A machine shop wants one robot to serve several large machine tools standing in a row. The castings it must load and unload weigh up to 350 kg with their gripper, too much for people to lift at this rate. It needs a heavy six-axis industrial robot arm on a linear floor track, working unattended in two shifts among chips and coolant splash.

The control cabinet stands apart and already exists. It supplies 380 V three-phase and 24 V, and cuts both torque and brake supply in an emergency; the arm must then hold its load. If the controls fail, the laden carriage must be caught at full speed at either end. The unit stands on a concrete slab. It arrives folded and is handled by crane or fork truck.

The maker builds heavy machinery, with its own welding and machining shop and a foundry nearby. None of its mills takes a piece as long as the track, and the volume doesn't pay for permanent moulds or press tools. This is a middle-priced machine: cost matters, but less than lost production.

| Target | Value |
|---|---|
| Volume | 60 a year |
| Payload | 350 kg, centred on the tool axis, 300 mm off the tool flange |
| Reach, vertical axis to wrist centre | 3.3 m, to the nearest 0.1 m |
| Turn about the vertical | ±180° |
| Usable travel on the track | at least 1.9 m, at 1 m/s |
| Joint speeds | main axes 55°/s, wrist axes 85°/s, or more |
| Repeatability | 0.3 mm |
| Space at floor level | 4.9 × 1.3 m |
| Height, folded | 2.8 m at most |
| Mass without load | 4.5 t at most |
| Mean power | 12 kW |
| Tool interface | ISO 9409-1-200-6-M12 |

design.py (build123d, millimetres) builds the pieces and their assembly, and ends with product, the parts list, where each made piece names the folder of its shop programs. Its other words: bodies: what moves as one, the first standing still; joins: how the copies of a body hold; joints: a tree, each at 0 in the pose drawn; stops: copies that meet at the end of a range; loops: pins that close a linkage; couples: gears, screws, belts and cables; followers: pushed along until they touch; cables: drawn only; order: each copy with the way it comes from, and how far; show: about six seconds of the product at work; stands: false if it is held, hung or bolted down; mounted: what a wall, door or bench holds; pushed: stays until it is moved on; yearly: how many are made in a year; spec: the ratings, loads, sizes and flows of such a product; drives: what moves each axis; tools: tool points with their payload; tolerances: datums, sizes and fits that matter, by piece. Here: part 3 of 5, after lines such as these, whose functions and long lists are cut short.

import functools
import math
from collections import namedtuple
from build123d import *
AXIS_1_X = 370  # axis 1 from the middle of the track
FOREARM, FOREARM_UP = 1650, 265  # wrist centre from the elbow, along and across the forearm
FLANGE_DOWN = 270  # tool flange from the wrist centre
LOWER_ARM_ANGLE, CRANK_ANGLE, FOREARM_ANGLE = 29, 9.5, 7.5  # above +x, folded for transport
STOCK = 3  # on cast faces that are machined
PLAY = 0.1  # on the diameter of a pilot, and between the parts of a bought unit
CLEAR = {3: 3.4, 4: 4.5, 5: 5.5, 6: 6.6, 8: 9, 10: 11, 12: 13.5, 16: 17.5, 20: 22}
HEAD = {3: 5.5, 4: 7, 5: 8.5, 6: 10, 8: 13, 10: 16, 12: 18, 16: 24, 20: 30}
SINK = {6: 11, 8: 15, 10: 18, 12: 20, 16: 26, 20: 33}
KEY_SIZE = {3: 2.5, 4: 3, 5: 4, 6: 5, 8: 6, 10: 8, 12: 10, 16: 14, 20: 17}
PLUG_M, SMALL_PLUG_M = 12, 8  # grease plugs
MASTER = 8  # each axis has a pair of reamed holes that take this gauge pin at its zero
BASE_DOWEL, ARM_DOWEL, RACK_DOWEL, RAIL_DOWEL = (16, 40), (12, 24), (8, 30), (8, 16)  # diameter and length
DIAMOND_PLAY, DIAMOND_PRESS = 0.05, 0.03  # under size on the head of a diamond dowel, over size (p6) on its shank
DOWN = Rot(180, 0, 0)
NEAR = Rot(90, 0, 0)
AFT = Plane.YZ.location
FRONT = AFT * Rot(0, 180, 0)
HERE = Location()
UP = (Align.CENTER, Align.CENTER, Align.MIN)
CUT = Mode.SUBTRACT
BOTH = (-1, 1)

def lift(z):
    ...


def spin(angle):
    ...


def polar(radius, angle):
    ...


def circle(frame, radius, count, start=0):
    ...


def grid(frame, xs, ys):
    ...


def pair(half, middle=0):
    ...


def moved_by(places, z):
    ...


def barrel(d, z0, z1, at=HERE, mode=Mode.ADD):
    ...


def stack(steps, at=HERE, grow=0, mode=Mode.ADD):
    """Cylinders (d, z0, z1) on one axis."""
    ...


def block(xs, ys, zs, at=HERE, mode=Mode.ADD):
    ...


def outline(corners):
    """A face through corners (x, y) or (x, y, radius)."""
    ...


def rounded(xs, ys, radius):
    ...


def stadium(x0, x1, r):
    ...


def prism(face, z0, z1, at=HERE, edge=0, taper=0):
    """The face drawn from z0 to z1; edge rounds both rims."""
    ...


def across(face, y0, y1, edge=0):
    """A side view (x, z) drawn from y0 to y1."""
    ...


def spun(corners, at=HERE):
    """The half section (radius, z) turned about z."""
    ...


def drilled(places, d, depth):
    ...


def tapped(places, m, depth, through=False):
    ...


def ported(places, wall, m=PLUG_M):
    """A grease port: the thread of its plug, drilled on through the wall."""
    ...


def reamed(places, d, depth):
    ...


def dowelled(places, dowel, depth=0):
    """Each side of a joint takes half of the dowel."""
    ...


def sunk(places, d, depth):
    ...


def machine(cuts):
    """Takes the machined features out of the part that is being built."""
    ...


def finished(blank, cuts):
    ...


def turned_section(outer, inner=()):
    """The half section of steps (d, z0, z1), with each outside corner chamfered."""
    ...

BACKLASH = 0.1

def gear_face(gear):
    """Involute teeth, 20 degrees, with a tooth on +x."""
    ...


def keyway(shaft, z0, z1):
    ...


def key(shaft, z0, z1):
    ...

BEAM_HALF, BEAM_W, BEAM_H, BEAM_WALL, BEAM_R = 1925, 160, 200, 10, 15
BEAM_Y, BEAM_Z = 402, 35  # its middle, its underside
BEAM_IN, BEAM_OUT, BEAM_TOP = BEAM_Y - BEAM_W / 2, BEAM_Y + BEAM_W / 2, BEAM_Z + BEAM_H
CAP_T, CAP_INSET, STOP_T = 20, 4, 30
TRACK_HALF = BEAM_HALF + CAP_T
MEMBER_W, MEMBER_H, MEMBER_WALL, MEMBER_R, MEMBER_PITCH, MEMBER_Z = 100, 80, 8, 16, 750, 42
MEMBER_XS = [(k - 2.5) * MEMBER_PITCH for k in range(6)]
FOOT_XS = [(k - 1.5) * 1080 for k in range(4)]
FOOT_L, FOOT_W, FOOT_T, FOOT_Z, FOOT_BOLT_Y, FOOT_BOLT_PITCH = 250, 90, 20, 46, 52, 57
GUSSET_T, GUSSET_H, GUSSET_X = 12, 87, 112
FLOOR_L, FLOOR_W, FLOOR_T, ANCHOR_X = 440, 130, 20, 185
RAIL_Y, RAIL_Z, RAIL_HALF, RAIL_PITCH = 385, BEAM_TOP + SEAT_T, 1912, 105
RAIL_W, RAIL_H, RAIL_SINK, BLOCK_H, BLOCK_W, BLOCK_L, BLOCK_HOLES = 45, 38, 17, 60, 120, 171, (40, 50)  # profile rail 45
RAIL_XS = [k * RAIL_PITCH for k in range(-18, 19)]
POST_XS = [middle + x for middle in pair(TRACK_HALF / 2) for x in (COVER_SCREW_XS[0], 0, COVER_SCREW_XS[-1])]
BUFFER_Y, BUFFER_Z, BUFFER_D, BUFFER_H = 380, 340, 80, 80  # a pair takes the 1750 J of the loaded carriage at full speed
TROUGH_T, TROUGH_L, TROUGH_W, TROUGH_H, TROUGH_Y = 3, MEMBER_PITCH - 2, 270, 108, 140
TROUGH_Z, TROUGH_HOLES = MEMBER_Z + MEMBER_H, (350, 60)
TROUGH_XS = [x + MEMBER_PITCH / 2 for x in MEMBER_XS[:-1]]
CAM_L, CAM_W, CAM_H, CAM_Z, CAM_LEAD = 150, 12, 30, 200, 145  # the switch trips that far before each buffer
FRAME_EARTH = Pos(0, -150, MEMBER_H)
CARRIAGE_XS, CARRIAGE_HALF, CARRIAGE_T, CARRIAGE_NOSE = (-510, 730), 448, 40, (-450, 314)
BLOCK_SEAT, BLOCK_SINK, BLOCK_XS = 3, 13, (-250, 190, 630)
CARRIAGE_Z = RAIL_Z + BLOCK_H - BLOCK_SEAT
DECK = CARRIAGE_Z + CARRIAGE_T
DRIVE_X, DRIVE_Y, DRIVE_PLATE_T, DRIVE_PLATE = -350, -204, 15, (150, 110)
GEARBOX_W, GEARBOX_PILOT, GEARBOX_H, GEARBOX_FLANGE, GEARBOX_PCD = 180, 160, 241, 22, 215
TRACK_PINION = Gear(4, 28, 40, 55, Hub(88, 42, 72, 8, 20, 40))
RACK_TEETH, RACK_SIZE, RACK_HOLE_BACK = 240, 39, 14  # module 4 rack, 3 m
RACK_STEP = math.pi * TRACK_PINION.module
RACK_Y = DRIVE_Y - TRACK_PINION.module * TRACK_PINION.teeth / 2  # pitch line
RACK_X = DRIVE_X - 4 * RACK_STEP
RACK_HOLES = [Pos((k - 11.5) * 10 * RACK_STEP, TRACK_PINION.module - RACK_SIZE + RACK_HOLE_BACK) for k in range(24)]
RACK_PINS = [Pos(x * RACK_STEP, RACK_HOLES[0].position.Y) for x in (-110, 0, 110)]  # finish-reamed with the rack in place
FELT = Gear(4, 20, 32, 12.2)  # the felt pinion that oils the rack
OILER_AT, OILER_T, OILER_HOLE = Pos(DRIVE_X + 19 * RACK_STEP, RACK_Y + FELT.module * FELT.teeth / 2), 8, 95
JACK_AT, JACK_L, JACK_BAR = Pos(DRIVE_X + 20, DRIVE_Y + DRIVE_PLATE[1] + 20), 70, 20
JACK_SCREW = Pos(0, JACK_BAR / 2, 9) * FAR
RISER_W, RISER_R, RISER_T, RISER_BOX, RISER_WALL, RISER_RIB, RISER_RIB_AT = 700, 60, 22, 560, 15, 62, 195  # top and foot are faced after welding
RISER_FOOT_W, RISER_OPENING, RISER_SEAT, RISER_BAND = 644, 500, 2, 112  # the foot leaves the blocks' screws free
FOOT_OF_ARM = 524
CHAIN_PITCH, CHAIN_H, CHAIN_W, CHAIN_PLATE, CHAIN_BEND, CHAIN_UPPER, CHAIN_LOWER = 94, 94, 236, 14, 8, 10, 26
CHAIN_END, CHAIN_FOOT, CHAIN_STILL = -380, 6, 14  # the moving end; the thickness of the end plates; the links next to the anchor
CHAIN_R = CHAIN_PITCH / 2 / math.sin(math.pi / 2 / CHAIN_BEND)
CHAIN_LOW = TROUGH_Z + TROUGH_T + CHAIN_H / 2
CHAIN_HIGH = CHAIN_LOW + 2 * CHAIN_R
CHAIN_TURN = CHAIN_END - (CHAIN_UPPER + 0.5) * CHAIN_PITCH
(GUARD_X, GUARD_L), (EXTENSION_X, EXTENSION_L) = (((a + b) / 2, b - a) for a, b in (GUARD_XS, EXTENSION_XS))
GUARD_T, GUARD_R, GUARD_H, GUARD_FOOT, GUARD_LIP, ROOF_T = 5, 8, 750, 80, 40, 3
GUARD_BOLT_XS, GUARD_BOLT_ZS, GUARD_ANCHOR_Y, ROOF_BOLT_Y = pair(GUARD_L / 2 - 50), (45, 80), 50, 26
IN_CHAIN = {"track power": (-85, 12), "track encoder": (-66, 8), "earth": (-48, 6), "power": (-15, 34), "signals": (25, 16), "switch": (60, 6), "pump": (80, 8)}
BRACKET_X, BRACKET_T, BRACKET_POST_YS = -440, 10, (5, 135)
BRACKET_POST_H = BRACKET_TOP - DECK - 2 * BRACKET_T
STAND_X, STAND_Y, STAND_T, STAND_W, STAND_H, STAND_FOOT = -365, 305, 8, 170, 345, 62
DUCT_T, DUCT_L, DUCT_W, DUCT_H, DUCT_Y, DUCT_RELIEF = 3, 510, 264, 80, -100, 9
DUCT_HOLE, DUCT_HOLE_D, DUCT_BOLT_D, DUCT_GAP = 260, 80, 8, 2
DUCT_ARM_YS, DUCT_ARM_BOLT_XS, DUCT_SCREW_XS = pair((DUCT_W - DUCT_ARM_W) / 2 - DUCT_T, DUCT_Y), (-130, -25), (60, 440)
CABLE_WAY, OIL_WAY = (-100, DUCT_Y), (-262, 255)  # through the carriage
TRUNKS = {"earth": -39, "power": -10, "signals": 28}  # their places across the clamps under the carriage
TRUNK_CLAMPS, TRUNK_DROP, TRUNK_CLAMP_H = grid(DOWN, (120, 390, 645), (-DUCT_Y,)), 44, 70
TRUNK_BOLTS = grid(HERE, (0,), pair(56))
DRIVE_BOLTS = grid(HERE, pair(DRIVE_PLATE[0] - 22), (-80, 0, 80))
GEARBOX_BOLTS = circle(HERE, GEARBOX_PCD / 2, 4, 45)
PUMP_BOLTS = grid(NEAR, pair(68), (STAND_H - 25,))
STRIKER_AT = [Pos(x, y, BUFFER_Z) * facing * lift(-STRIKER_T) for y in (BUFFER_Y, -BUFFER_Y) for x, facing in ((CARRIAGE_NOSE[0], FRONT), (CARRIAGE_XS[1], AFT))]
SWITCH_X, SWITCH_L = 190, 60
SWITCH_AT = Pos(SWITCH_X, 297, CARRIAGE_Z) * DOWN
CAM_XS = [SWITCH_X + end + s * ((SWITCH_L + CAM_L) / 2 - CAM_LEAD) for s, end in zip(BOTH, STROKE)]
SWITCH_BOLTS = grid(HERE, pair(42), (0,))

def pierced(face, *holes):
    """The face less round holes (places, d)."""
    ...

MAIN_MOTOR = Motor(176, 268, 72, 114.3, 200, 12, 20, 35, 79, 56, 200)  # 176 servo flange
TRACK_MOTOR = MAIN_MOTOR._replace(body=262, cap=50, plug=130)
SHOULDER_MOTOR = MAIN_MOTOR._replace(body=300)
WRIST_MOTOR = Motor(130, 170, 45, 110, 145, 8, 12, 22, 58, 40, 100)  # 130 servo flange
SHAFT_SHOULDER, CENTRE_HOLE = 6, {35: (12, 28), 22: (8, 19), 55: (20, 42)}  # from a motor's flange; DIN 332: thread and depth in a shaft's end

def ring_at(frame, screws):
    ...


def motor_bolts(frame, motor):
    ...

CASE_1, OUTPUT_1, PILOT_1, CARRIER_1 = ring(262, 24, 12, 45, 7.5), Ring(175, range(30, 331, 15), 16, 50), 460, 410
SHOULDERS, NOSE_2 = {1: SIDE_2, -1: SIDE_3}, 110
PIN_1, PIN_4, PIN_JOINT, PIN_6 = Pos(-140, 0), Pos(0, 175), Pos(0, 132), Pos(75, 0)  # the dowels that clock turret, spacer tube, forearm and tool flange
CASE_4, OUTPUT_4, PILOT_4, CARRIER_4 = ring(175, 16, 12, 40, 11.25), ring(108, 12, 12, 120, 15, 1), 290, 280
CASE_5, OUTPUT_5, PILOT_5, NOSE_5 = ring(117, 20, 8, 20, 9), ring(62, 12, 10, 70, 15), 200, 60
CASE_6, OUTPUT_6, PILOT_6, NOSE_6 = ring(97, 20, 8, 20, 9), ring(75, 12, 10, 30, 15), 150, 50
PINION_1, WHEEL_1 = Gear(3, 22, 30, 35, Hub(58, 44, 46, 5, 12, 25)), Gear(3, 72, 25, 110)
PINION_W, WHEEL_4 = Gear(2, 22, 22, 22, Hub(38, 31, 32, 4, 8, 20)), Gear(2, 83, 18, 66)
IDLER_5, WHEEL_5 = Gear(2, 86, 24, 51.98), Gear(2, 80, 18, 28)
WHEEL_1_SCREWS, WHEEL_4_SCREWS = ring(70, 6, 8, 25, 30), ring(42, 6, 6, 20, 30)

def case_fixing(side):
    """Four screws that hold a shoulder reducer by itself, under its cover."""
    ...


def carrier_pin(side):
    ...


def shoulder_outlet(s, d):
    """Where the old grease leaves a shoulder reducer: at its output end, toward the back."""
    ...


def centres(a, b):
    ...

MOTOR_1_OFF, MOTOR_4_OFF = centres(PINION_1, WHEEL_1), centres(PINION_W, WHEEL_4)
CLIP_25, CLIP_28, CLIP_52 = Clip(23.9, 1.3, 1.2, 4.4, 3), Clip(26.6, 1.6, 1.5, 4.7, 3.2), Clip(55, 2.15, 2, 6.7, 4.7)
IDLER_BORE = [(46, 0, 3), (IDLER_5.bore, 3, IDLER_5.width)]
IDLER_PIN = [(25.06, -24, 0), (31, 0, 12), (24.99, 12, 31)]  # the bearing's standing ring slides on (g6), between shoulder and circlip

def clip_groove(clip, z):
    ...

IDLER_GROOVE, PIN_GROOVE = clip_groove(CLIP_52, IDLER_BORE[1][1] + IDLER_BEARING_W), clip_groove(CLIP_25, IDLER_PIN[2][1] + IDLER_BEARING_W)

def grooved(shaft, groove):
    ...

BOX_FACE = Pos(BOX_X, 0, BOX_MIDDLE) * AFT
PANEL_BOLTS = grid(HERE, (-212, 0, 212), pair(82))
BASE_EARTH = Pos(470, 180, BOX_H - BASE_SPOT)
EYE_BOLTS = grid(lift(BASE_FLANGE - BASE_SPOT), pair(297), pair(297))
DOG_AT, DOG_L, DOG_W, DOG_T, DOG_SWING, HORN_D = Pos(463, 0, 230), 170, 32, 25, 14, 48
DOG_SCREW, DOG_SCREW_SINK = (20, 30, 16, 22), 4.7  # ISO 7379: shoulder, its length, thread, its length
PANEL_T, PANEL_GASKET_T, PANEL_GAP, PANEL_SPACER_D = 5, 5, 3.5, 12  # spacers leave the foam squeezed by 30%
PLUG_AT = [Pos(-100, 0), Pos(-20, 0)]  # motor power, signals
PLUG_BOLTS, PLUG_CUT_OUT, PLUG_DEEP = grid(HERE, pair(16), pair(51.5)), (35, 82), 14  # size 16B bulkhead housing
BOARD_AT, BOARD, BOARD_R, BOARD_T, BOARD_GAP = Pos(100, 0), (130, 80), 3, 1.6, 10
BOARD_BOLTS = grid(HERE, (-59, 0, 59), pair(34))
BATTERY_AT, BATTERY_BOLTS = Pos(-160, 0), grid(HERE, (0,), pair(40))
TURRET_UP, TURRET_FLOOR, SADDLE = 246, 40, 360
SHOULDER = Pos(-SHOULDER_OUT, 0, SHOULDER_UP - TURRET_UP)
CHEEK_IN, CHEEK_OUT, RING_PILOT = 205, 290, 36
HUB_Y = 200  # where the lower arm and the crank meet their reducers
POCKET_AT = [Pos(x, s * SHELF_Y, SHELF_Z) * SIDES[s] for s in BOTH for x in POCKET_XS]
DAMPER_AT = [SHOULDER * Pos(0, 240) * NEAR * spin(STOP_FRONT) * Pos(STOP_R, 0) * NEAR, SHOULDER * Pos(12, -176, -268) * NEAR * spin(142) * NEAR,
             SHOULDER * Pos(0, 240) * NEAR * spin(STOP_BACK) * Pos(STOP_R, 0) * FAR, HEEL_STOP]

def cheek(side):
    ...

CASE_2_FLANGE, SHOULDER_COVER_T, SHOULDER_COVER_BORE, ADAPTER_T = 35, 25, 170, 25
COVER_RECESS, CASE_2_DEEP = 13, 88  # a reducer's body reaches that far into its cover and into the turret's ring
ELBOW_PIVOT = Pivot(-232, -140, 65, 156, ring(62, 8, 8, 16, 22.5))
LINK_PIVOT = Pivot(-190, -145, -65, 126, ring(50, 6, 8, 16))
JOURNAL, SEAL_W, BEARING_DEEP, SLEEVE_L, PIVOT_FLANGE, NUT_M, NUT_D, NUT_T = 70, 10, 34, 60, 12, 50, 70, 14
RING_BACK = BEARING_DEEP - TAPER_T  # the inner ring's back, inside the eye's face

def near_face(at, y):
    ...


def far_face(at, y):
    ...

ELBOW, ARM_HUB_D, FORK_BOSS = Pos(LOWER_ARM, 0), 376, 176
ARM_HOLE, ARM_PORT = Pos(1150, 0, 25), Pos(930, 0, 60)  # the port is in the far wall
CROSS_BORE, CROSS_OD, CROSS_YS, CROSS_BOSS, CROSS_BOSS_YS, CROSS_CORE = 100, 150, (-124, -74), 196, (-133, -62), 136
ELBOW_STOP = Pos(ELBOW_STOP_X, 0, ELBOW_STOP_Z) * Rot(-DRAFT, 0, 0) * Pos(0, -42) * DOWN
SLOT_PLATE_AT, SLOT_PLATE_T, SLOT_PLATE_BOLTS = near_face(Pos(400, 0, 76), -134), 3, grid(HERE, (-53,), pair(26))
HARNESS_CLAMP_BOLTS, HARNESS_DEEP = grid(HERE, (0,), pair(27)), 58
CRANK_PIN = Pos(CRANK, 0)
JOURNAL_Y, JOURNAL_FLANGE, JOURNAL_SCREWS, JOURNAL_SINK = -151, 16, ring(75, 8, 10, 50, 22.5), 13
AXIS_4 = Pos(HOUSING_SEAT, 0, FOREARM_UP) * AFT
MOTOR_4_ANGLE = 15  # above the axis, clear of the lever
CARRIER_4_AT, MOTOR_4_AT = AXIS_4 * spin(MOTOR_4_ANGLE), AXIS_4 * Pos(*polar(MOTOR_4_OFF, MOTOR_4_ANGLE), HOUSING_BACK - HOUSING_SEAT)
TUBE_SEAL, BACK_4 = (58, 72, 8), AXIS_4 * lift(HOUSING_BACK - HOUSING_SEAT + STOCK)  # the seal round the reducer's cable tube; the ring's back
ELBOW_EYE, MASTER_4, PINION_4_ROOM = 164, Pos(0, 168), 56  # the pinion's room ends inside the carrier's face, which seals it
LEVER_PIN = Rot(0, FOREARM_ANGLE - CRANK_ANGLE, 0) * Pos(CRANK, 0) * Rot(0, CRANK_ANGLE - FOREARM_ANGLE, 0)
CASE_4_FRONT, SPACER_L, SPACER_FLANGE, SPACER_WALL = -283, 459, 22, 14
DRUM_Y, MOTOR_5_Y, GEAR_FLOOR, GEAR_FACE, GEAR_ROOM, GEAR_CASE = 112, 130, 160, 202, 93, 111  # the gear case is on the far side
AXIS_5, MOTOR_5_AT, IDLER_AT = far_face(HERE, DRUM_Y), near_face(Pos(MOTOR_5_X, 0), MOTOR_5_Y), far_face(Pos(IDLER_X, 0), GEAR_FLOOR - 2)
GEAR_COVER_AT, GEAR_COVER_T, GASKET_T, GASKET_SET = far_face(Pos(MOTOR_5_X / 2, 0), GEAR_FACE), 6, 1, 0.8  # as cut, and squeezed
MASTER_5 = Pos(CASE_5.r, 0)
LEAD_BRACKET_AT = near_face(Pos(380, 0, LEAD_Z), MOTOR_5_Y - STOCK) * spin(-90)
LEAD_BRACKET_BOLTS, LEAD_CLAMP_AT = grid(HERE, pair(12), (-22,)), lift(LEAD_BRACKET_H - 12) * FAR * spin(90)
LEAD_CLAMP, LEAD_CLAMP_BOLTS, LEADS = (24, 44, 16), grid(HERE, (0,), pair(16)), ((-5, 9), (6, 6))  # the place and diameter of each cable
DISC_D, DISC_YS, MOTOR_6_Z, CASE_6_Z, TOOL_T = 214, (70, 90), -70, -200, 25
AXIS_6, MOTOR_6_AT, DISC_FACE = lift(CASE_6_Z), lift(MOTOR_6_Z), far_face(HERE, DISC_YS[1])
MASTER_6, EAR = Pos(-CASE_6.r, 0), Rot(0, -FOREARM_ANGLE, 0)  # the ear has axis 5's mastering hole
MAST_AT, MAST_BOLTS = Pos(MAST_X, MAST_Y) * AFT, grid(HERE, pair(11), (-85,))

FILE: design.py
# The tool's face is z = 0: ISO 9409-1-200-6-M12, with a 125 H7 pilot and a 12 H7 pin hole
TOOL_FLANGE = [(250, 0, TOOL_T)], [(125, 0, 8), (NOSE_6, 8, TOOL_T)]


def tool_flange_cuts():
    screws = ring_at(DOWN, OUTPUT_6)
    return [*drilled(screws, CLEAR[10], TOOL_T), *sunk(screws, SINK[10], 11), *tapped(circle(DOWN, 100, 6, 30), 12, TOOL_T, True), *reamed([DOWN * Pos(100, 0)], 12, 14),
            *dowelled([lift(TOOL_T) * PIN_6], ARM_DOWEL), *reamed([lift(TOOL_T) * MASTER_6], MASTER, TOOL_T + 1)]


def make_tool_flange():
    return finished(spun(turned_section(*TOOL_FLANGE)), tool_flange_cuts())


# ---------------------------------------------------------------- bought parts
@functools.cache
def make_screw(m, length, head="cap"):
    """ISO 4762 cap screw, ISO 7380 button head, ISO 4017 hexagon bolt, ISO 4026 plug, or a threaded rod."""
    with BuildPart() as screw:
        if head == "cap":
            add(spun([(0, -length), (m / 2, -length), (m / 2, 0), (HEAD[m] / 2, 0), (HEAD[m] / 2, 0.9 * m), (HEAD[m] / 2 - 0.1 * m, m), (0, m)]))
            add(prism(hexagon(KEY_SIZE[m]), 0.45 * m, m), mode=CUT)
        elif head == "button":
            add(spun([(0, -length), (m / 2, -length), (m / 2, 0), (0.875 * m, 0), (0.875 * m, 0.1 * m), (0.7 * m, 0.35 * m), (0.4 * m, 0.55 * m), (0, 0.55 * m)]))
            add(prism(hexagon(m * 0.65), 0.2 * m, m), mode=CUT)
        else:
            barrel(m, -length, 0)
            if head == "hex":
                add(prism(hexagon(HEAD[m]), 0, 0.625 * m))
            if head == "plug":
                add(prism(hexagon(m / 2), -0.4 * m, 0), mode=CUT)
    return screw.part


def make_dowel(d, length):
    """ISO 2338."""
    with BuildPart() as pin:
        barrel(d, 0, length)
        chamfer(pin.edges().filter_by(GeomType.CIRCLE), d / 10)
    return pin.part


def make_diamond_dowel(d, length):
    """Its upper half is relieved along x, toward the pilot or the round dowel, so that it only clocks the joint."""
    with BuildPart() as pin:
        add(make_dowel(d + DIAMOND_PRESS, length))
        add(lift(length / 2) * make_ring(d - DIAMOND_PLAY, 2 * d, length), mode=CUT)
        for s in BOTH:
            relief = [(0.1 * d, d / 2), (0.35 * d, 0), (0.1 * d, -d / 2), (d, -d / 2), (d, d / 2)]
            add(prism(outline(relief), length / 2, length, spin(90 + 90 * s)), mode=CUT)
    return pin.part


def make_shoulder_screw(d, length, m, thread):
    """Its shoulder stands on z = 0."""
    with BuildPart() as screw:
        stack([(m, -thread, 0), (d - 0.03, 0, length), (1.5 * d, length, length + 0.7 * d)])
        add(prism(hexagon(d / 2), length + 0.35 * d, length + d), mode=CUT)
    return screw.part


def hexagon(flats):
    with BuildSketch() as face:
        RegularPolygon(flats / 2, 6, major_radius=False)
    return face.sketch


NUT_H, WASHER, PLATE_WASHER = {8: 6.8, 16: 14.8, 20: 18}, (17, 30, 3), (13, 24, 2.5)
NUT_FLATS = {8: 13, 16: 24, 20: 30}


def make_nut(m):
    return prism(pierced(hexagon(NUT_FLATS[m]), ([HERE], m)), 0, NUT_H[m])


def make_ring(bore, outside, height):
    with BuildPart() as part:
        barrel(outside, 0, height)
        barrel(bore, 0, height, mode=CUT)
    return part.part


def make_lock_nut():
    with BuildPart() as nut:
        add(spun(turned_section([(NUT_D, 0, NUT_T)], [(NUT_M, 0, NUT_T)])))
        for k in range(4):
            block((NUT_D / 2 - 2.5, NUT_D), pair(3), (0, NUT_T), spin(90 * k), CUT)
    return nut.part

def make_seal(shaft, outside, width):
    """Its lip is drawn as it lies on the shaft."""
    r0, r1 = shaft / 2, outside / 2
    return spun([(r0, 0), (r1, 0), (r1, width), (r1 - 3, width), (r1 - 3, 2.5), (r0 + 3, 2.5), (r0 + 3, width - 2), (r0, width - 2)])


def make_shaft_clip(clip):
    r = clip.groove / 2
    with BuildSketch() as flat:
        with Locations((0, 0.2 * clip.back)):
            Circle(r + 0.8 * clip.back)
        Rectangle(12.2, r + clip.lug, align=(Align.CENTER, Align.MAX))
        Circle(r + clip.lug, mode=Mode.INTERSECT)
        Circle(r, mode=CUT)
        Rectangle(4.2, 2 * r, align=(Align.CENTER, Align.MAX), mode=CUT)
    return prism(pierced(flat.sketch, (grid(HERE, pair(4.1), (2.6 - r - clip.lug,)), 2)), 0, clip.t)


def make_bore_clip(clip):
    r = clip.groove / 2
    with BuildSketch() as flat:
        Circle(r + clip.back)
        with Locations((0, -0.2 * clip.back)):
            Circle(r - 0.8 * clip.back, mode=CUT)
        with Locations((0, -r)):
            Rectangle(20, 2 * clip.lug + 1)
        Circle(r, mode=Mode.INTERSECT)
        Rectangle(7.6, 2 * r, align=(Align.CENTER, Align.MAX), mode=CUT)
    return prism(pierced(flat.sketch, (grid(HERE, pair(6.5), (clip.lug - r - 2,)), 2.5)), 0, clip.t)


def make_snap_ring(clip, side):
    """Flat wire, on a shaft (side 1) or in a bore (-1)."""
    with BuildPart() as wire:
        add(make_ring(*sorted((clip.groove, clip.groove + 2 * side * clip.back)), clip.t))
        block((0, clip.groove), pair(4), (0, clip.t), mode=CUT)
    return wire.part


def make_bush(hole, bore):
    """A flanged rubber bush, 0.6 tight in its hole."""
    r0, r1 = bore / 2, hole / 2
    return spun([(r0, -20, 3), (r1 + 0.3, -20, 1), (r1 + 0.3, 0), (r1 + 4, 0), (r1 + 4, 4, 1.5), (r0, 4, 3)])


def make_grommet(hole, bore, panel):
    r0, r1, low = bore / 2, hole / 2, -panel - 2.5
    return spun([(r0, low, 1), (r1 + 4, low, 1), (r1 + 4, -panel), (r1, -panel), (r1, 0), (r1 + 4, 0), (r1 + 4, 2.5, 1), (r0, 2.5, 1)])


def make_block_clamp(size, ways, cuts):
    """A split clamp on z = 0, with its ways (y, z, d) along x."""
    with BuildPart() as clamp:
        Box(*size, align=UP)
        fillet(clamp.edges().filter_by(Axis.Z), 3)
        for y, z, d in ways:
            barrel(d, -size[0], size[0], Pos(0, y, z) * AFT, CUT)
        machine(cuts)
    return clamp.part


def make_trunk_clamp():
    ways = [(-y, TRUNK_DROP, IN_CHAIN[name][1]) for name, y in TRUNKS.items()]
    return make_block_clamp((30, 136, TRUNK_CLAMP_H), ways, drilled(moved_by(TRUNK_BOLTS, TRUNK_CLAMP_H), CLEAR[8], TRUNK_CLAMP_H))


HARNESS_CLAMP_TAPS = tapped([DOWN * p for p in HARNESS_CLAMP_BOLTS], 6, 16)


def make_harness_clamp():
    return make_block_clamp((30, 68, HARNESS_DEEP + 28), [(0, HARNESS_DEEP, 35)], HARNESS_CLAMP_TAPS)


def make_lead_clamp():
    height = LEAD_CLAMP[2]
    return make_block_clamp(LEAD_CLAMP, [(y, height / 2, d) for y, d in LEADS], drilled(moved_by(LEAD_CLAMP_BOLTS, height), CLEAR[4], height))


LUG_T, LUG_END, LUG_TUBE = 2, 20.5, 6.8  # ring terminal 10 mm2, M8


def make_earth_lug():
    with BuildPart() as lug:
        add(prism(pierced(stadium(0, 7, 6.25), ([HERE], 8.4)), 0, LUG_T))
        barrel(LUG_TUBE - 0.2, 10, LUG_END, lift(LUG_TUBE / 2) * AFT)
    return lug.part


def make_eye_bolt():
    """DIN 580 M20."""
    with BuildPart() as bolt:
        add(spun([(0, -30), (10, -30), (10, 0), (20, 0), (20, 6), (5, 14), (0, 14)]))
        with Locations(lift(35) * NEAR):
            Torus(28, 8)
    return bolt.part


def make_buffer(d, height, m, stud):
    return spun([(0, -stud), (m / 2, -stud), (m / 2, 0), (d / 2, 0), (d / 2, height, d / 8), (0, height)])


def make_motor_housing(motor):
    """The flange is z = 0 and the shaft points up; power and encoder sockets are on -y."""
    half, back = motor.side / 2, -motor.body
    with BuildSketch() as waist:
        RectangleRounded(motor.side - 4, motor.side - 4, half * 0.2)
        with Locations(*circle(HERE, motor.pcd / 2 + half * 0.5, 4, 45)):
            Circle(half * 0.5 + HEAD[motor.screw] / 2 + 5, mode=CUT)
    with BuildPart() as housing:
        add(prism(pierced(rounded(pair(half), pair(half), half * 0.12), (motor_bolts(HERE, motor), CLEAR[motor.screw])), -motor.flange, 0))
        barrel(motor.pilot - 0.04, 0, 4)
        add(prism(waist.sketch, back, -motor.flange))
        for z0, z1 in ((back, back + 0.2 * motor.body), (-motor.flange - 14, -motor.flange)):  # end bells
            for angle in (0, 90):
                block(pair(half), pair(half * 0.42), (z0, z1), spin(angle))
        add(spun([(0, back), (half * 0.72, back), (half * 0.68, back - motor.cap, 10), (0, back - motor.cap)]))
        stack([(half * 0.55, half - 4, half * 1.35), (half * 0.42, half * 1.35, motor.plug)], lift(back + 0.1 * motor.body) * NEAR)
        barrel(half * 0.28, half * 0.6, half * 1.1, lift(back - motor.cap / 2) * NEAR)
        stack(motor_rooms(motor), mode=CUT)
    return housing.part


def motor_rooms(motor):
    """The rooms of rotor, brake and encoder, and the bore through all three."""
    back = -motor.body
    return [(motor.side * 0.62, 0.72 * back, -motor.flange - 12), (motor.side * 0.7, back + 12, 0.8 * back),
            (motor.side * 0.4, back - motor.cap + 14, back - 8), (motor.shaft + PLAY, back - 10, 5)]


def centre_hole(end, shaft):
    return tapped([end], *CENTRE_HOLE[shaft])


def make_motor_rotor(motor):
    d, z0, z1 = motor_rooms(motor)[0]
    with BuildPart() as rotor:
        stack([(d - 2, z0 + PLAY, z1 - PLAY), (motor.shaft, -motor.body - 26, motor.shaft_l), (motor.shaft + 8, 4.5, SHAFT_SHOULDER)])
        key(motor.shaft, motor.shaft_l - 2 - motor.key_l, motor.shaft_l - 2)
        machine(centre_hole(lift(motor.shaft_l), motor.shaft))
    return rotor.part


def make_motor_insert(motor, room):
    """The brake (room 1) or the encoder (room 2)."""
    d, z0, z1 = motor_rooms(motor)[room]
    with BuildPart() as part:
        barrel(d, z0, z1)
        barrel(motor.shaft + 1, z0, z1, mode=CUT)
    return part.part


def make_unit_part(steps, inside=(), cuts=()):
    """A part of a reducer: its steps, less the room of the parts that turn in it."""
    with BuildPart() as part:
        stack(steps)
        stack(inside, grow=PLAY, mode=CUT)
        machine(cuts)
    return part.part


def through_bolts(screws, z, seat, low, frame=HERE):
    top = ring_at(frame * lift(z), screws)
    return drilled(top, CLEAR[screws.m], z - low) + (sunk(top, SINK[screws.m], z - seat) if seat < z else [])


def socket_for(motor, flange, top):
    """The keyed bore of a reducer's input gear, for a motor whose flange is at that z."""
    barrel(motor.shaft, flange - motor.shaft_l - 3, top, mode=CUT)
    keyway(motor.shaft, flange - motor.shaft_l - 3, top)


# Reducers. z points to the motor. Their insides are sealed and not drawn; their fixed faces go on with liquid gasket.
# They have the ratings and masses of their classes; flanges, lengths, bolt circles and ratios are those of a version made to order
R1_CASE = [(570, -41, -16), (PILOT_1 - PLAY, -175, -41)]
R1_CARRIER = [(CARRIER_1 - PLAY, -175, 0), (430, -130, -60)]
R1_INPUT, R1_TUBE, R1_GEAR = [(170, -60, -36), (WHEEL_1.bore - 0.02, -130, -26)], (88, 100), -36
R4_CASE = [(390, -115, -57), (PILOT_4 - PLAY, -123, -115)]
R4_CARRIER = [(250, -117, -56), (270, -100, -75), (CARRIER_4 - PLAY, -56, 0)]
R4_INPUT, R4_TUBE, R4_GEAR = [(100, -42, -24), (WHEEL_4.bore - 0.02, -100, -16)], (48, 58), -24
R2_TOP, R2_FACE = CASE_2_FLANGE + COVER_RECESS - 1, HUB_Y - CHEEK_OUT
R2_INPUT, MOTOR_2_Z = [(60, -50, 52), (80, -40, -20)], CASE_2_FLANGE + SHOULDER_COVER_T + ADAPTER_T
R5_CASE = [(256, -17, 0), (PILOT_5 - PLAY, 0, 46)]
R5_CARRIER = [(160, DISC_YS[1] - DRUM_Y, 46), (176, 5, 25), (NOSE_5 - PLAY, DISC_YS[1] - DRUM_Y - 5, 0)]
R5_INPUT, R5_GEAR = [(28, 0, 79), (44, 10, 25), (36, 25, 57)], 57
R6_CASE = [(214, -16, 0), (PILOT_6 - PLAY, 0, 90)]
R6_CARRIER = [(120, -17, 90), (134, 30, 60), (176, -45, -17), (NOSE_6 - PLAY, -50, -45)]
R6_INPUT = [(38, 45, 110), (50, 55, 66)]
SEAT_2, SEAT_4, SEAT_5, SEAT_CASE, SEAT_FIXING = 14, 103, 30, 8, 24  # the floors of the counterbores for their screws
FIXING_HOLE = 12  # ISO 273 coarse
GEARBOX_OUTPUT, GEARBOX_INPUT = [(55, -109, -28), (65, -28, 40), (90, 40, 100)], [(60, 100 + PLAY, 215), (80, 120, 140), (30, 60, 101)]
# New grease goes in at a reducer's motor side and pushes the old out at its other end, through these
OUTLET_1, OUTLET_4 = Pos(*polar(218, 30), R1_CASE[1][1]) * DOWN, Pos(R4_CASE[0][0] / 2, 0, -86) * AFT
OUTLET_5, OUTLET_6 = spin(270) * Pos(R5_CASE[0][0] / 2, 0, -8.5) * AFT, spin(90) * Pos(R6_CASE[0][0] / 2, 0, -8) * AFT


def shoulder_carrier(side):
    return [(side.carrier, R2_FACE, R2_TOP), (side.carrier + 20, -50, -10), (NOSE_2 - PLAY, R2_FACE - 6, -80)]


def shoulder_port(s):
    side = SHOULDERS[s]
    return ported([shoulder_outlet(s, side.pilot - PLAY)], (side.pilot - side.carrier) / 2, SMALL_PLUG_M)


def make_shoulder_case(s):
    side = SHOULDERS[s]
    fixing = ring_at(lift(CASE_2_FLANGE), case_fixing(side))
    holes = through_bolts(side.case, CASE_2_FLANGE, CASE_2_FLANGE, 0) + drilled(fixing, FIXING_HOLE, CASE_2_FLANGE) + sunk(fixing, SINK[10], CASE_2_FLANGE - SEAT_FIXING)
    return make_unit_part([(side.flange, 0, CASE_2_FLANGE), (side.pilot - PLAY, -CASE_2_DEEP, R2_TOP)], shoulder_carrier(side), holes + shoulder_port(s))


def make_shoulder_carrier(side):
    holes = through_bolts(side.output, R2_TOP, SEAT_2, R2_FACE) + dowelled([lift(R2_FACE) * carrier_pin(side) * DOWN], ARM_DOWEL)
    return make_unit_part(shoulder_carrier(side), R2_INPUT, holes)


def make_hollow_carrier(steps, sleeve, tube, wheel, pinion, floor, cuts, with_tube):
    """The carrier of a hollow reducer, with the room for centre gear and pinion. The cable tube turns with the output."""
    with BuildPart() as part:
        stack(steps)
        stack(sleeve, grow=PLAY, mode=CUT)
        barrel(wheel.module * (wheel.teeth + 2) + 8, floor, 0, mode=CUT)
        barrel(pinion.module * (pinion.teeth + 2) + 10, floor - pinion.hub.t - 8, 0, Pos(centres(wheel, pinion), 0), CUT)
        if with_tube:
            barrel(tube[1] - PLAY, steps[0][1], 0)
        barrel(tube[0] if with_tube else tube[1] + PLAY, steps[0][1], 0, mode=CUT)
        machine(cuts)
    return part.part


def make_axis_4_case():
    front = R4_CASE[1][1]
    with BuildPart() as case:
        add(make_unit_part(R4_CASE, R4_CARRIER, R4_TAPS + drilled(ring_at(spin(MOTOR_4_ANGLE) * lift(front) * DOWN, OUTPUT_4), SINK[12], 8)))
        machine(dowelled([lift(R4_CASE[0][1]) * PIN_4 * DOWN], ARM_DOWEL) + reamed([lift(R4_CASE[0][2]) * MASTER_4], MASTER, 15))
        barrel(R4_TUBE[1] - PLAY, front, TUBE_SEAL[2] + 2)
        barrel(R4_TUBE[0], front, TUBE_SEAL[2] + 2, mode=CUT)
    return case.part


def make_axis_1_case():
    return make_unit_part(R1_CASE, R1_CARRIER, through_bolts(CASE_1, -16, -16, -41) + drilled([OUTLET_1], 8, 46))


def make_axis_5_case():
    return make_unit_part(R5_CASE, R5_CARRIER, through_bolts(CASE_5, 17, SEAT_CASE, 0, DOWN) + drilled([spin(180) * MASTER_5], MASTER + 1, 17) + R5_PORT)


def make_axis_6_case():
    return make_unit_part(R6_CASE, R6_CARRIER, through_bolts(CASE_6, 16, SEAT_CASE, 0, DOWN) + drilled([MASTER_6], MASTER + 1, 16) + R6_PORT)


def make_reducer_input(steps, motor, flange):
    with BuildPart() as part:
        stack(steps)
        socket_for(motor, flange, steps[0][2])
    return part.part


def make_axis_5_input():
    with BuildPart() as part:
        stack(R5_INPUT)
        key(WHEEL_5.bore, R5_GEAR, R5_GEAR + WHEEL_5.width - 1)
    return grooved(part.part, clip_groove(CLIP_28, R5_GEAR + WHEEL_5.width))


def make_gearbox_housing():
    half = GEARBOX_W / 2
    with BuildPart() as housing:
        add(prism(rounded(pair(half + 4), pair(half + 4), 16), 0, GEARBOX_FLANGE))
        add(spun([(0, -12), (GEARBOX_PILOT / 2 - PLAY / 2, -12), (GEARBOX_PILOT / 2 - PLAY / 2, 1), (78, 1), (78, 58), (94, 72), (94, 128), (0, 128)]))
        add(prism(rounded(pair(half), pair(half), 12), 128, GEARBOX_H - 16))
        add(prism(rounded(pair(half - 2), pair(half - 2), 12), GEARBOX_H - 16, GEARBOX_H))
        stack([*GEARBOX_OUTPUT, *GEARBOX_INPUT, (MAIN_MOTOR.pilot, 215, GEARBOX_H)], grow=PLAY, mode=CUT)
        machine(GEARBOX_TAPS)
    return housing.part


def make_gearbox_shaft():
    with BuildPart() as shaft:
        stack(GEARBOX_OUTPUT)
        stack(GEARBOX_INPUT[2:], grow=PLAY, mode=CUT)
        key(TRACK_PINION.bore, GEARBOX_OUTPUT[0][1] + 2, GEARBOX_OUTPUT[0][1] + 72)
        machine(GEARBOX_SHAFT_TAP)
    return shaft.part


GEARBOX_TAPS = tapped(motor_bolts(lift(GEARBOX_H), TRACK_MOTOR), 12, 24) + tapped([DOWN * p for p in GEARBOX_BOLTS], 12, GEARBOX_FLANGE, True)
GEARBOX_SHAFT_TAP = centre_hole(lift(GEARBOX_OUTPUT[0][1]) * DOWN, TRACK_PINION.bore)
R1_TAPS, R1_INPUT_TAPS = tapped(ring_at(HERE, OUTPUT_1), 16, 32) + dowelled([PIN_1], BASE_DOWEL), tapped(ring_at(lift(R1_GEAR), WHEEL_1_SCREWS), 8, 14)
R4_TAPS, R4_INPUT_TAPS = tapped(ring_at(lift(-115) * DOWN, CASE_4), 12, 30) + ported([OUTLET_4], 60, SMALL_PLUG_M), tapped(ring_at(lift(R4_GEAR), WHEEL_4_SCREWS), 6, 12)
R5_PORT, R6_PORT = ported([OUTLET_5], 48, SMALL_PLUG_M), ported([OUTLET_6], 47, SMALL_PLUG_M)
R6_TAPS = tapped(ring_at(lift(-45) * DOWN, OUTPUT_6), 10, 20) + dowelled([lift(-45) * PIN_6 * DOWN], ARM_DOWEL)
BLOCK_TAPS = tapped(grid(lift(BLOCK_H), pair(BLOCK_HOLES[0]), pair(BLOCK_HOLES[1])), 12, 22, True)


def rail_section(play):
    w, waist = RAIL_W / 2 + play, RAIL_W * 0.37 + play
    side = [(w, -play), (w, 17), (waist, 22), (waist, 26), (w, 30), (w, RAIL_H - 2 + play), (w - 2, RAIL_H + play)]
    return outline(side + [(-y, z) for y, z in side[::-1]])


def make_rail():
    holes = grid(lift(RAIL_H), RAIL_XS, (0,))
    return finished(prism(rail_section(0), -RAIL_HALF, RAIL_HALF, AFT), drilled(holes, 14, RAIL_H) + sunk(holes, 20, RAIL_SINK))


def make_guide_block():
    with BuildPart() as guide:
        block(pair(64), pair(43), (9.5, BLOCK_H))
        block(pair(64), pair(BLOCK_W / 2), (BLOCK_H - 22, BLOCK_H))
        block(pair(BLOCK_L / 2), pair(41), (9.5, BLOCK_H - 3))  # end caps with wipers
        add(prism(rail_section(0.05), -BLOCK_L, BLOCK_L, AFT), mode=CUT)
        machine(BLOCK_TAPS)
    return guide.part


def make_rack():
    """Its pitch line is y = 0, and it ends in the middle of a gap."""
    m, half, slope = TRACK_PINION.module, RACK_TEETH * RACK_STEP / 2 - 0.05, math.tan(math.radians(20))
    teeth = [((k + 0.5 - RACK_TEETH / 2) * RACK_STEP + s * (RACK_STEP / 4 - BACKLASH - y * slope), y)
             for k in range(RACK_TEETH) for s, y in ((-1, -1.25 * m), (-1, m), (1, m), (1, -1.25 * m))]
    face = outline([(-half, m - RACK_SIZE), (half, m - RACK_SIZE), (half, -1.25 * m), *teeth[::-1], (-half, -1.25 * m)])
    holes = [lift(RACK_SIZE) * p for p in RACK_HOLES]
    return finished(prism(face, 0, RACK_SIZE), drilled(holes, 10, RACK_SIZE) + sunk(holes, SINK[8], 9) + dowelled(moved_by(RACK_PINS, RACK_SIZE), RACK_DOWEL, RACK_SIZE))


FELT_TOP, OILER_STUD = RAIL_Z + RACK_SIZE - 2.5 - DECK, 14


def make_oiler_axle():
    """It is screwed into its plate at z = 0; the oil runs down its bore to the felt."""
    low = FELT_TOP - FELT.width - 0.5
    with BuildPart() as axle:
        add(prism(hexagon(17), FELT_TOP + 0.5, 0))
        stack([(10, 0, OILER_STUD), (FELT.bore - 0.2, low, FELT_TOP + 0.5), (20, low - 3, low)])
        barrel(4, low + 10, OILER_STUD, mode=CUT)
        barrel(2, -10, 10, lift(FELT_TOP - FELT.width / 2) * AFT, CUT)
    return axle.part


def make_felt_pinion():
    return prism(pierced(gear_face(FELT), ([HERE], FELT.bore)), FELT_TOP - FELT.width, FELT_TOP)


CHAIN_ANCHOR = TROUGH_XS[3] + TROUGH_HOLES[0]


def chain_pins():
    upper = [(CHAIN_TURN + k * CHAIN_PITCH, CHAIN_HIGH) for k in range(CHAIN_UPPER, 0, -1)]
    bend = [Vector(CHAIN_TURN, CHAIN_LOW + CHAIN_R) + Vector(*polar(CHAIN_R, 90 + 180 * k / CHAIN_BEND)) for k in range(CHAIN_BEND + 1)]
    return upper + [(p.X, p.Y) for p in bend] + [(CHAIN_TURN + k * CHAIN_PITCH, CHAIN_LOW) for k in range(1, CHAIN_LOWER + 1)]


def make_chain_run(pins, x, z, end):
    """Side links that lap over each other, two cross bars at each, and an end bracket that is screwed down at x and clamps each cable."""
    half, y = CHAIN_H / 2, CHAIN_W / 2
    with BuildPart() as link:
        for s in BOTH:
            add(across(stadium(0, 14, half - 0.5), s * (y - CHAIN_PLATE + 1), s * y))
            block((0, CHAIN_PITCH - 14), (s * (y - CHAIN_PLATE), s * (y - 3)), pair(half - 0.2))
            block(pair(13, CHAIN_PITCH / 2), pair(y - 6), (s * (half - 5), s * (half - 13)))
    places = [Pos(a[0], 0, a[1]) * Rot(0, -math.degrees(math.atan2(b[1] - a[1], b[0] - a[0])), 0) for a, b in zip(pins, pins[1:])]
    with BuildPart() as chain:
        add([p * link.part for p in places])
        for s in BOTH:
            block((x - 62, end), (s * (y - CHAIN_PLATE - 1), s * (y - 2)), pair(half, z))
        block(pair(18, x), pair(y - 4), (z - half, z - half + CHAIN_FOOT))
        block((end - 22, end - 2), pair(y - 4), pair(26, z))
        for across_chain, d in IN_CHAIN.values():
            barrel(d, -23, 0, Pos(end, across_chain, z) * AFT, CUT)
        machine(drilled(grid(Pos(x, 0, z - half + CHAIN_FOOT), (0,), pair(TROUGH_HOLES[1])), CLEAR[8], CHAIN_FOOT))
    return chain.part


# The chain rolls link by link: over the whole stroke its lower run lies in the trough, and its loop stops inside the guard.
def make_chain_fixed_run():
    return make_chain_run(chain_pins()[-CHAIN_STILL - 1:], CHAIN_ANCHOR, CHAIN_LOW, CHAIN_ANCHOR + 60)


def make_chain_moving_run():
    with BuildPart() as run:
        add(make_chain_run(chain_pins()[:-CHAIN_STILL], BRACKET_X, CHAIN_HIGH, CHAIN_END))
        add(across(stadium(0, 14, CHAIN_H / 2), -CHAIN_W, CHAIN_W).moved(Pos(chain_pins()[-CHAIN_STILL - 1][0], 0, CHAIN_LOW)), mode=CUT)
    return run.part


PUMP_TAPS = tapped(PUMP_BOLTS, 8, 14)


def make_lubricant_pump():
    """In the frame of its stand."""
    with BuildPart() as pump:
        add(prism(rounded(pair(82), (0, 90), 8), STAND_H - 45, STAND_H + 45))
        add(prism(rounded(pair(60), (6, 84), 14), STAND_H - 200, STAND_H - 45))  # oil tank
        barrel(16, -92, 92, Pos(0, 45, STAND_H + 20) * AFT)
        machine(PUMP_TAPS)
    return pump.part


def make_limit_switch():
    with BuildPart() as switch:
        block(pair(52), pair(10), (0, 8))
        block(pair(SWITCH_L / 2), pair(10), (0, CARRIAGE_Z - CAM_Z + CAM_H / 2))
        machine(drilled([lift(8) * p for p in SWITCH_BOLTS], CLEAR[6], 8))
    return switch.part


def make_connector():
    """Bulkhead socket with its hood latched on, size 16B."""
    with BuildPart() as plug:
        add(prism(pierced(rounded(pair(22), pair(58), 4), (PLUG_BOLTS, CLEAR[4])), 0, 4))
        add(prism(rounded(pair(17), pair(40), 3), -PLUG_DEEP, 0))
        add(prism(rounded(pair(21), pair(46), 5), 4, 30))
        add(prism(rounded(pair(20), pair(45), 6), 30, 100, taper=3))
        for s in BOTH:
            block((s * 19, s * 25), pair(26), (16, 44))  # locking levers
        barrel(42, 30, 70, lift(72) * NEAR)
    return plug.part


def make_encoder_battery():
    with BuildPart() as pack:
        add(prism(pierced(rounded(pair(14), pair(46), 3), (BATTERY_BOLTS, CLEAR[3])), 0, 3))
        add(prism(rounded(pair(14), pair(33), 3), 3, 32))
    return pack.part


# ---------------------------------------------------------------- where everything stands
FOOT = Pos(AXIS_1_X, 0, FOOT_OF_ARM)
TURRET = FOOT * lift(TURRET_UP)
AXIS_2 = TURRET * SHOULDER
ARM = AXIS_2 * Rot(0, -LOWER_ARM_ANGLE, 0)
CRANK_AT = AXIS_2 * Rot(0, -CRANK_ANGLE, 0)
LINK_AT = CRANK_AT * CRANK_PIN * Rot(0, CRANK_ANGLE - LOWER_ARM_ANGLE, 0)
UPPER = ARM * ELBOW * Rot(0, LOWER_ARM_ANGLE - FOREARM_ANGLE, 0)
SPACER = UPPER * Pos(CASE_4_FRONT, 0, FOREARM_UP) * FRONT
FORE = UPPER * Pos(-FOREARM, 0, FOREARM_UP)
WRIST = FORE * Rot(0, FOREARM_ANGLE, 0)
TOOL = WRIST * lift(-FLANGE_DOWN)
RISER = Pos(AXIS_1_X, 0, DECK - RISER_SEAT)
DRIVE = Pos(DRIVE_X, DRIVE_Y, DECK)
GEARBOX = DRIVE * lift(DRIVE_PLATE_T)
JACK, OILER = lift(DECK) * JACK_AT, lift(DECK) * OILER_AT
BRACKET, STAND, DUCT = Pos(BRACKET_X, 0, DECK), Pos(STAND_X, STAND_Y, DECK), Pos(CARRIAGE_XS[1], DUCT_Y, DECK)
PANEL = FOOT * BOX_FACE * lift(PANEL_GAP)
BOARD_PLACE = PANEL * BOARD_AT * lift(-BOARD_GAP - BOARD_T)
R2, R3, R4, R5, R6 = TURRET * cheek(1), TURRET * cheek(-1), UPPER * AXIS_4, FORE * AXIS_5, WRIST * AXIS_6
HUB_4 = UPPER * CARRIER_4_AT
OUT_2, OUT_3, OUT_5 = ARM * far_face(HERE, CHEEK_OUT), CRANK_AT * near_face(HERE, -CHEEK_OUT), WRIST * AXIS_5  # the carriers turn with their links
IDLER, GEAR_COVER = FORE * IDLER_AT, FORE * GEAR_COVER_AT
TO_SHAFT = Rot(0, 180, 0)
TRACK_PINION_AT = GEARBOX * lift(GEARBOX_OUTPUT[0][2] - TRACK_PINION.hub.length) * DOWN
CROSS_BEARING, SLOT_PLATE = far_face(HERE, CROSS_YS[0]), ARM * SLOT_PLATE_AT
LEAD_BRACKET, MAST = FORE * LEAD_BRACKET_AT, WRIST * MAST_AT
LEAD_CLAMPS = [("forearm", LEAD_BRACKET * LEAD_CLAMP_AT), ("wrist", MAST * spin(180) * DOWN)]
EARTHS = [("frame", Pos(MEMBER_XS[-1], 0, MEMBER_Z) * FRAME_EARTH), ("carriage", FOOT * BASE_EARTH)]
HALF_TOOTH = spin(180 / PINION_W.teeth)

# Each drive: its motor, the body that carries it, its seat, the way its plugs point, and its rotor's phase
Drive = namedtuple("Drive", "motor body seat plugs phase")
DRIVES = {"track": Drive(TRACK_MOTOR, "carriage", GEARBOX * lift(GEARBOX_H), -90, HERE),
          "axis 1": Drive(MAIN_MOTOR, "turret", TURRET * Pos(MOTOR_1_OFF, 0, TURRET_FLOOR), -90, HALF_TOOTH),
          "axis 2": Drive(SHOULDER_MOTOR, "turret", R2 * lift(MOTOR_2_Z), 0, HERE),
          "axis 3": Drive(SHOULDER_MOTOR, "turret", R3 * lift(MOTOR_2_Z), 0, HERE),
          "axis 4": Drive(WRIST_MOTOR, "upper arm", UPPER * MOTOR_4_AT, 90, spin(MOTOR_4_ANGLE) * HALF_TOOTH),
          "axis 5": Drive(WRIST_MOTOR, "forearm", FORE * MOTOR_5_AT, 90, HERE),
          "axis 6": Drive(WRIST_MOTOR, "wrist", WRIST * MOTOR_6_AT, 90, HERE)}
MOTOR_KINDS = {"Track motor": ["track"], "Main motor": ["axis 1"], "Shoulder motor": ["axis 2", "axis 3"], "Wrist motor": ["axis 4", "axis 5", "axis 6"]}


def stator_at(axis):
    return DRIVES[axis].seat * spin(DRIVES[axis].plugs) * TO_SHAFT


def rotor_at(axis):
    return DRIVES[axis].seat * DRIVES[axis].phase * TO_SHAFT


def pinion_at(axis, gear):
    return rotor_at(axis) * lift(SHAFT_SHOULDER + gear.hub.length)


def on(body, *places):
    return [(body, p) for p in places]


def both_sides(places):
    return [turn * p for turn in (HERE, spin(180)) for p in places]


def each(frames, places):
    return [f * p for f in frames for p in places]


# Each pivot: its sizes, its place, the body with the shaft, the body with the eye
PIVOTS = [(ELBOW_PIVOT, ARM * ELBOW, "lower arm", "upper arm"), (LINK_PIVOT, CRANK_AT * CRANK_PIN, "crank", "link"), (LINK_PIVOT, UPPER * LEVER_PIN, "upper arm", "link")]
EYE_FACES = [(shaft, eye, f) for p, at, shaft, eye in PIVOTS for f in (near_face(at, p.near), far_face(at, p.far))]
FEET = both_sides([Pos(x, -BEAM_OUT) for x in FOOT_XS])
FLOOR_PLATES = each(FEET, [Pos(0, -FOOT_BOLT_Y)])
STUDS, ANCHORS = each(FLOOR_PLATES, grid(HERE, pair(FOOT_BOLT_PITCH), (0,))), each(FLOOR_PLATES, grid(HERE, pair(ANCHOR_X), (0,)))
BEAM_ENDS = both_sides([Pos(s * BEAM_HALF, BEAM_Y, BEAM_Z + BEAM_H / 2) * (AFT if s > 0 else FRONT) for s in BOTH])

COVERS = both_sides([Pos(x, 0) for x in pair(TRACK_HALF / 2)])
TROUGH_SCREWS = each([Pos(x, TROUGH_Y, TROUGH_Z + TROUGH_T) for x in TROUGH_XS], grid(HERE, pair(TROUGH_HOLES[0]), pair(TROUGH_HOLES[1])))
EXTENSION, GUARD = Pos(EXTENSION_X, TROUGH_Y, TROUGH_Z), Pos(GUARD_X, TROUGH_Y)
GUARD_SIDES = each([GUARD], both_sides([Pos(0, TROUGH_W / 2)]))
GUARD_ANCHORS = each(GUARD_SIDES, grid(HERE, GUARD_BOLT_XS, (GUARD_ANCHOR_Y,)))
ANCHOR_SEATS = moved_by(ANCHORS, FLOOR_T) + moved_by(GUARD_ANCHORS, GUARD_T)
CAMS = [Pos(x, BEAM_IN, CAM_Z) * NEAR for x in CAM_XS]
RISER_SIDES = [RISER * spin(90 * k) * Pos(0, -RISER_BOX / 2, RISER_T) for k in range(4)]

# The body and the place of every copy
AT = {
    "Beam": on("frame", *both_sides([Pos(0, -BEAM_Y, BEAM_Z)])),
    "Cross member": on("frame", *[Pos(x, 0, MEMBER_Z) for x in MEMBER_XS]),
    "Rail seat": on("frame", lift(BEAM_TOP)),
    "Rack seat": on("frame", lift(BEAM_TOP)),
    "Beam cap": on("frame", *BEAM_ENDS),
    "Foot plate": on("frame", *moved_by(FEET, FOOT_Z)),
    "Foot gusset": on("frame", *each(FEET, [Pos(x + GUSSET_T / 2, 0, FOOT_Z + FOOT_T) * FRONT for x in pair(GUSSET_X)])),
    "Cover post": on("frame", *both_sides([Pos(x, 0) for x in POST_XS])),
    "Floor plate": on("frame", *FLOOR_PLATES),
    "Anchor washer": on("frame", *ANCHOR_SEATS),
    "Anchor nut": on("frame", *moved_by(ANCHOR_SEATS, WASHER[2])),
    "Foot nut": on("frame", *moved_by(STUDS + FLOOR_PLATES, FOOT_Z + FOOT_T)),
    "Profile rail": on("frame", *[Pos(0, y, RAIL_Z) for y in pair(RAIL_Y)]),
    "Rack": on("frame", Pos(RACK_X, RACK_Y, RAIL_Z)),
    "End stop": on("frame", *both_sides([Pos(x, BEAM_Y, BEAM_Z + BEAM_H / 2) * AFT for x in (-TRACK_HALF - STOP_T, TRACK_HALF)])),
    "End buffer": on("frame", *both_sides([Pos(s * TRACK_HALF, BUFFER_Y, BUFFER_Z) * (FRONT if s > 0 else AFT) for s in BOTH])),
    "Side cover": on("frame", *COVERS),
    "Chain trough": on("frame", *[Pos(x, TROUGH_Y, TROUGH_Z) for x in TROUGH_XS]),
    "Trough extension": on("frame", EXTENSION),
    "Loop guard side": on("frame", *GUARD_SIDES),
    "Loop guard roof": on("frame", GUARD * lift(GUARD_H)),
    "Limit cam": on("frame", *CAMS),
    "Cable chain fixed run": on("frame", Pos(0, TROUGH_Y)),
    "Cable chain moving run": on("carriage", Pos(0, TROUGH_Y)),
    "Guide block": on("carriage", *[Pos(x, y, RAIL_Z) for y in pair(RAIL_Y) for x in BLOCK_XS]),
    "Carriage plate": on("carriage", lift(CARRIAGE_Z)),
    "Buffer striker": on("carriage", *STRIKER_AT),
    "Limit switch": on("carriage", SWITCH_AT),
    "Duct arm": on("carriage", *[Pos(CARRIAGE_XS[1], y, CARRIAGE_Z) for y in DUCT_ARM_YS]),
    "Cable duct": on("carriage", DUCT),
    "Duct grommet": on("carriage", DUCT * Pos(DUCT_HOLE, 0)),
    "Trunk clamp": on("carriage", *each([lift(CARRIAGE_Z)], TRUNK_CLAMPS)),
    "Large cable bush": on("carriage", Pos(*CABLE_WAY, DECK)) + on("turret", TURRET * lift(TURRET_FLOOR + STOCK)),
    "Small cable bush": on("carriage", Pos(*OIL_WAY, DECK)) + on("lower arm", ARM * far_face(ARM_PORT, 116)) + on("upper arm", UPPER * BACK_4),
    "Earth lug": EARTHS,
    "Drive plate": on("carriage", DRIVE),
    "Drive plate washer": on("carriage", *each([GEARBOX], DRIVE_BOLTS)),
    "Gearbox housing": on("carriage", GEARBOX),
    "Gearbox shaft": on("track pinion", GEARBOX),
    "Gearbox input": on("track rotor", GEARBOX * spin(180)),
    "Track pinion": on("track pinion", TRACK_PINION_AT),
    "Jack block": on("carriage", JACK),
    "Jack nut": on("carriage", JACK * JACK_SCREW),
    "Oiler plate": on("carriage", OILER),
    "Oiler axle": on("carriage", OILER),
    "Felt pinion": on("felt pinion", OILER),
    "Riser foot": on("carriage", RISER),
    "Riser wall": on("carriage", *each(RISER_SIDES, [Pos(0, RISER_WALL) * NEAR])),
    "Riser rib": on("carriage", *each(RISER_SIDES, [Pos(x + RISER_WALL / 2, 0) * FRONT for x in pair(RISER_RIB_AT)])),
    "Riser top": on("carriage", FOOT * lift(-RISER_T)),
    "Bracket foot": on("carriage", BRACKET),
    "Bracket post": on("carriage", *grid(BRACKET * lift(BRACKET_T), (0,), BRACKET_POST_YS)),
    "Bracket head": on("carriage", BRACKET * lift(BRACKET_T + BRACKET_POST_H)),
    "Pump stand": on("carriage", STAND),
    "Lubricant pump": on("carriage", STAND),
    "Base": on("carriage", FOOT),
    "Stop dog": on("stop dog", FOOT * DOG_AT),
    "Stop dog screw": on("carriage", FOOT * DOG_AT * lift(-DOG_SCREW_SINK)),
    "Eye bolt": on("carriage", *[FOOT * p * spin(-35) for p in EYE_BOLTS]),
    "Panel gasket": on("carriage", FOOT * BOX_FACE),
    "Panel spacer": on("carriage", *each([FOOT * BOX_FACE], PANEL_BOLTS)),
    "Connector panel": on("carriage", PANEL),
    "Button membrane": on("carriage", PANEL * BOARD_AT * lift(PANEL_T)),
    "Connector": on("carriage", *each([PANEL * lift(PANEL_T)], PLUG_AT)),
    "Brake board": on("carriage", BOARD_PLACE),
    "Board spacer": on("carriage", *each([BOARD_PLACE * lift(BOARD_T)], BOARD_BOLTS)),
    "Encoder battery": on("carriage", PANEL * BATTERY_AT * DOWN),
    "Axis 1 reducer case": on("carriage", TURRET),
    "Axis 1 reducer carrier": on("turret", TURRET),
    "Axis 1 reducer input": on("axis 1 gear", TURRET),
    "Axis 1 centre gear": on("axis 1 gear", TURRET * lift(R1_GEAR)),
    "Axis 1 pinion": on("axis 1 rotor", pinion_at("axis 1", PINION_1)),
    "Turret": on("turret", TURRET),
    "Fork pocket": on("turret", *each([TURRET], POCKET_AT)),
    "Stop damper": on("turret", *each([TURRET], DAMPER_AT)) + on("lower arm", ARM * ELBOW_STOP),
    "Axis 2 reducer case": on("turret", R2),
    "Axis 2 reducer carrier": on("lower arm", OUT_2),
    "Axis 2 reducer input": on("axis 2 rotor", R2 * spin(180)),
    "Axis 2 cover": on("turret", R2 * lift(CASE_2_FLANGE)),
    "Axis 3 reducer case": on("turret", R3),
    "Axis 3 reducer carrier": on("crank", OUT_3),
    "Axis 3 reducer input": on("axis 3 rotor", R3 * spin(180)),
    "Axis 3 cover": on("turret", R3 * lift(CASE_2_FLANGE)),
    "Motor adapter": on("turret", *moved_by([R2, R3], MOTOR_2_Z - ADAPTER_T)),
    "Lower arm": on("lower arm", ARM),
    "Crank": on("crank", CRANK_AT),
    "Crank journal": on("crank", CRANK_AT * far_face(HERE, JOURNAL_Y)),
    "Cross bearing inner ring": on("crank", CRANK_AT * CROSS_BEARING),
    "Cross bearing outer ring": on("lower arm", ARM * CROSS_BEARING),
    "Journal circlip": on("crank", CRANK_AT * far_face(HERE, CROSS_YS[1] + 0.05)),
    "Cross bearing circlip": on("lower arm", ARM * near_face(HERE, CROSS_YS[0] - 0.05)),
    "Slot plate": on("lower arm", SLOT_PLATE),
    "Harness clamp": on("lower arm", SLOT_PLATE * DOWN),
    "Link": on("link", LINK_AT),
    "Elbow housing": on("upper arm", UPPER),
    "Elbow shaft": [(shaft, far_face(at, p.face)) for p, at, shaft, eye in PIVOTS[:1]],
    "Link shaft": [(shaft, far_face(at, p.face)) for p, at, shaft, eye in PIVOTS[1:]],
    "Pivot bearing cup": [(eye, f * lift(-BEARING_DEEP)) for shaft, eye, f in EYE_FACES],
    "Pivot bearing cone": [(shaft, f * lift(-BEARING_DEEP)) for shaft, eye, f in EYE_FACES],
    "Pivot seal": [(eye, f * lift(-SEAL_W)) for shaft, eye, f in EYE_FACES],  # lips outward, so that old grease can leave
    "Elbow spacer": [(shaft, far_face(at, (p.near + p.far) / 2)) for p, at, shaft, eye in PIVOTS[:1]],
    "Link spacer": [(shaft, far_face(at, (p.near + p.far) / 2)) for p, at, shaft, eye in PIVOTS[1:]],
    "Pivot sleeve": [(shaft, f * lift(-RING_BACK)) for shaft, eye, f in EYE_FACES[1::2]],
    "Lock nut": [(shaft, f * lift(SLEEVE_L - RING_BACK)) for shaft, eye, f in EYE_FACES[1::2]],
    "Tube seal": on("upper arm", R4 * lift(TUBE_SEAL[2]) * DOWN),
    "Axis 4 reducer case": on("forearm", R4),
    "Axis 4 reducer carrier": on("upper arm", HUB_4),
    "Axis 4 reducer input": on("axis 4 gear", HUB_4),
    "Axis 4 centre gear": on("axis 4 gear", HUB_4 * lift(R4_GEAR)),
    "Wrist pinion": on("axis 4 rotor", pinion_at("axis 4", PINION_W)) + on("axis 5 rotor", pinion_at("axis 5", PINION_W)),
    "Spacer tube": on("forearm", SPACER),
    "Forearm": on("forearm", FORE),
    "Axis 5 reducer case": on("forearm", R5),
    "Axis 5 reducer carrier": on("wrist", OUT_5),
    "Axis 5 reducer input": on("axis 5 gear", R5),
    "Axis 5 input gear": on("axis 5 gear", R5 * lift(R5_GEAR)),
    "Input gear circlip": on("axis 5 gear", R5 * lift(R5_GEAR + WHEEL_5.width + 0.05)),
    "Idler pin circlip": on("forearm", IDLER * lift(PIN_GROOVE[1] + 0.05)),
    "Idler circlip": on("axis 5 idler", IDLER * lift(PIN_GROOVE[1] + 0.05)),
    "Idler pin": on("forearm", IDLER),
    "Idler bearing inner ring": on("forearm", IDLER * lift(IDLER_PIN[1][2])),
    "Idler bearing outer ring": on("axis 5 idler", IDLER * lift(IDLER_PIN[1][2])),
    "Axis 5 idler": on("axis 5 idler", IDLER * lift(IDLER_PIN[1][2] - IDLER_BORE[0][2]) * spin(180 / IDLER_5.teeth)),
    "Gear cover gasket": on("forearm", GEAR_COVER),
    "Gear cover": on("forearm", GEAR_COVER * lift(GASKET_SET)),
    "Wrist body": on("wrist", WRIST),
    "Wrist cover": on("wrist", WRIST * near_face(HERE, DISC_YS[0])),
    "Lead bracket": on("forearm", LEAD_BRACKET),
    "Lead mast": on("wrist", MAST),
    "Lead clamp": LEAD_CLAMPS,
    "Axis 6 reducer case": on("wrist", R6),
    "Axis 6 reducer carrier": on("flange", R6),
    "Axis 6 reducer input": on("axis 6 rotor", R6 * spin(180)),
    "Tool flange": on("flange", TOOL),
}
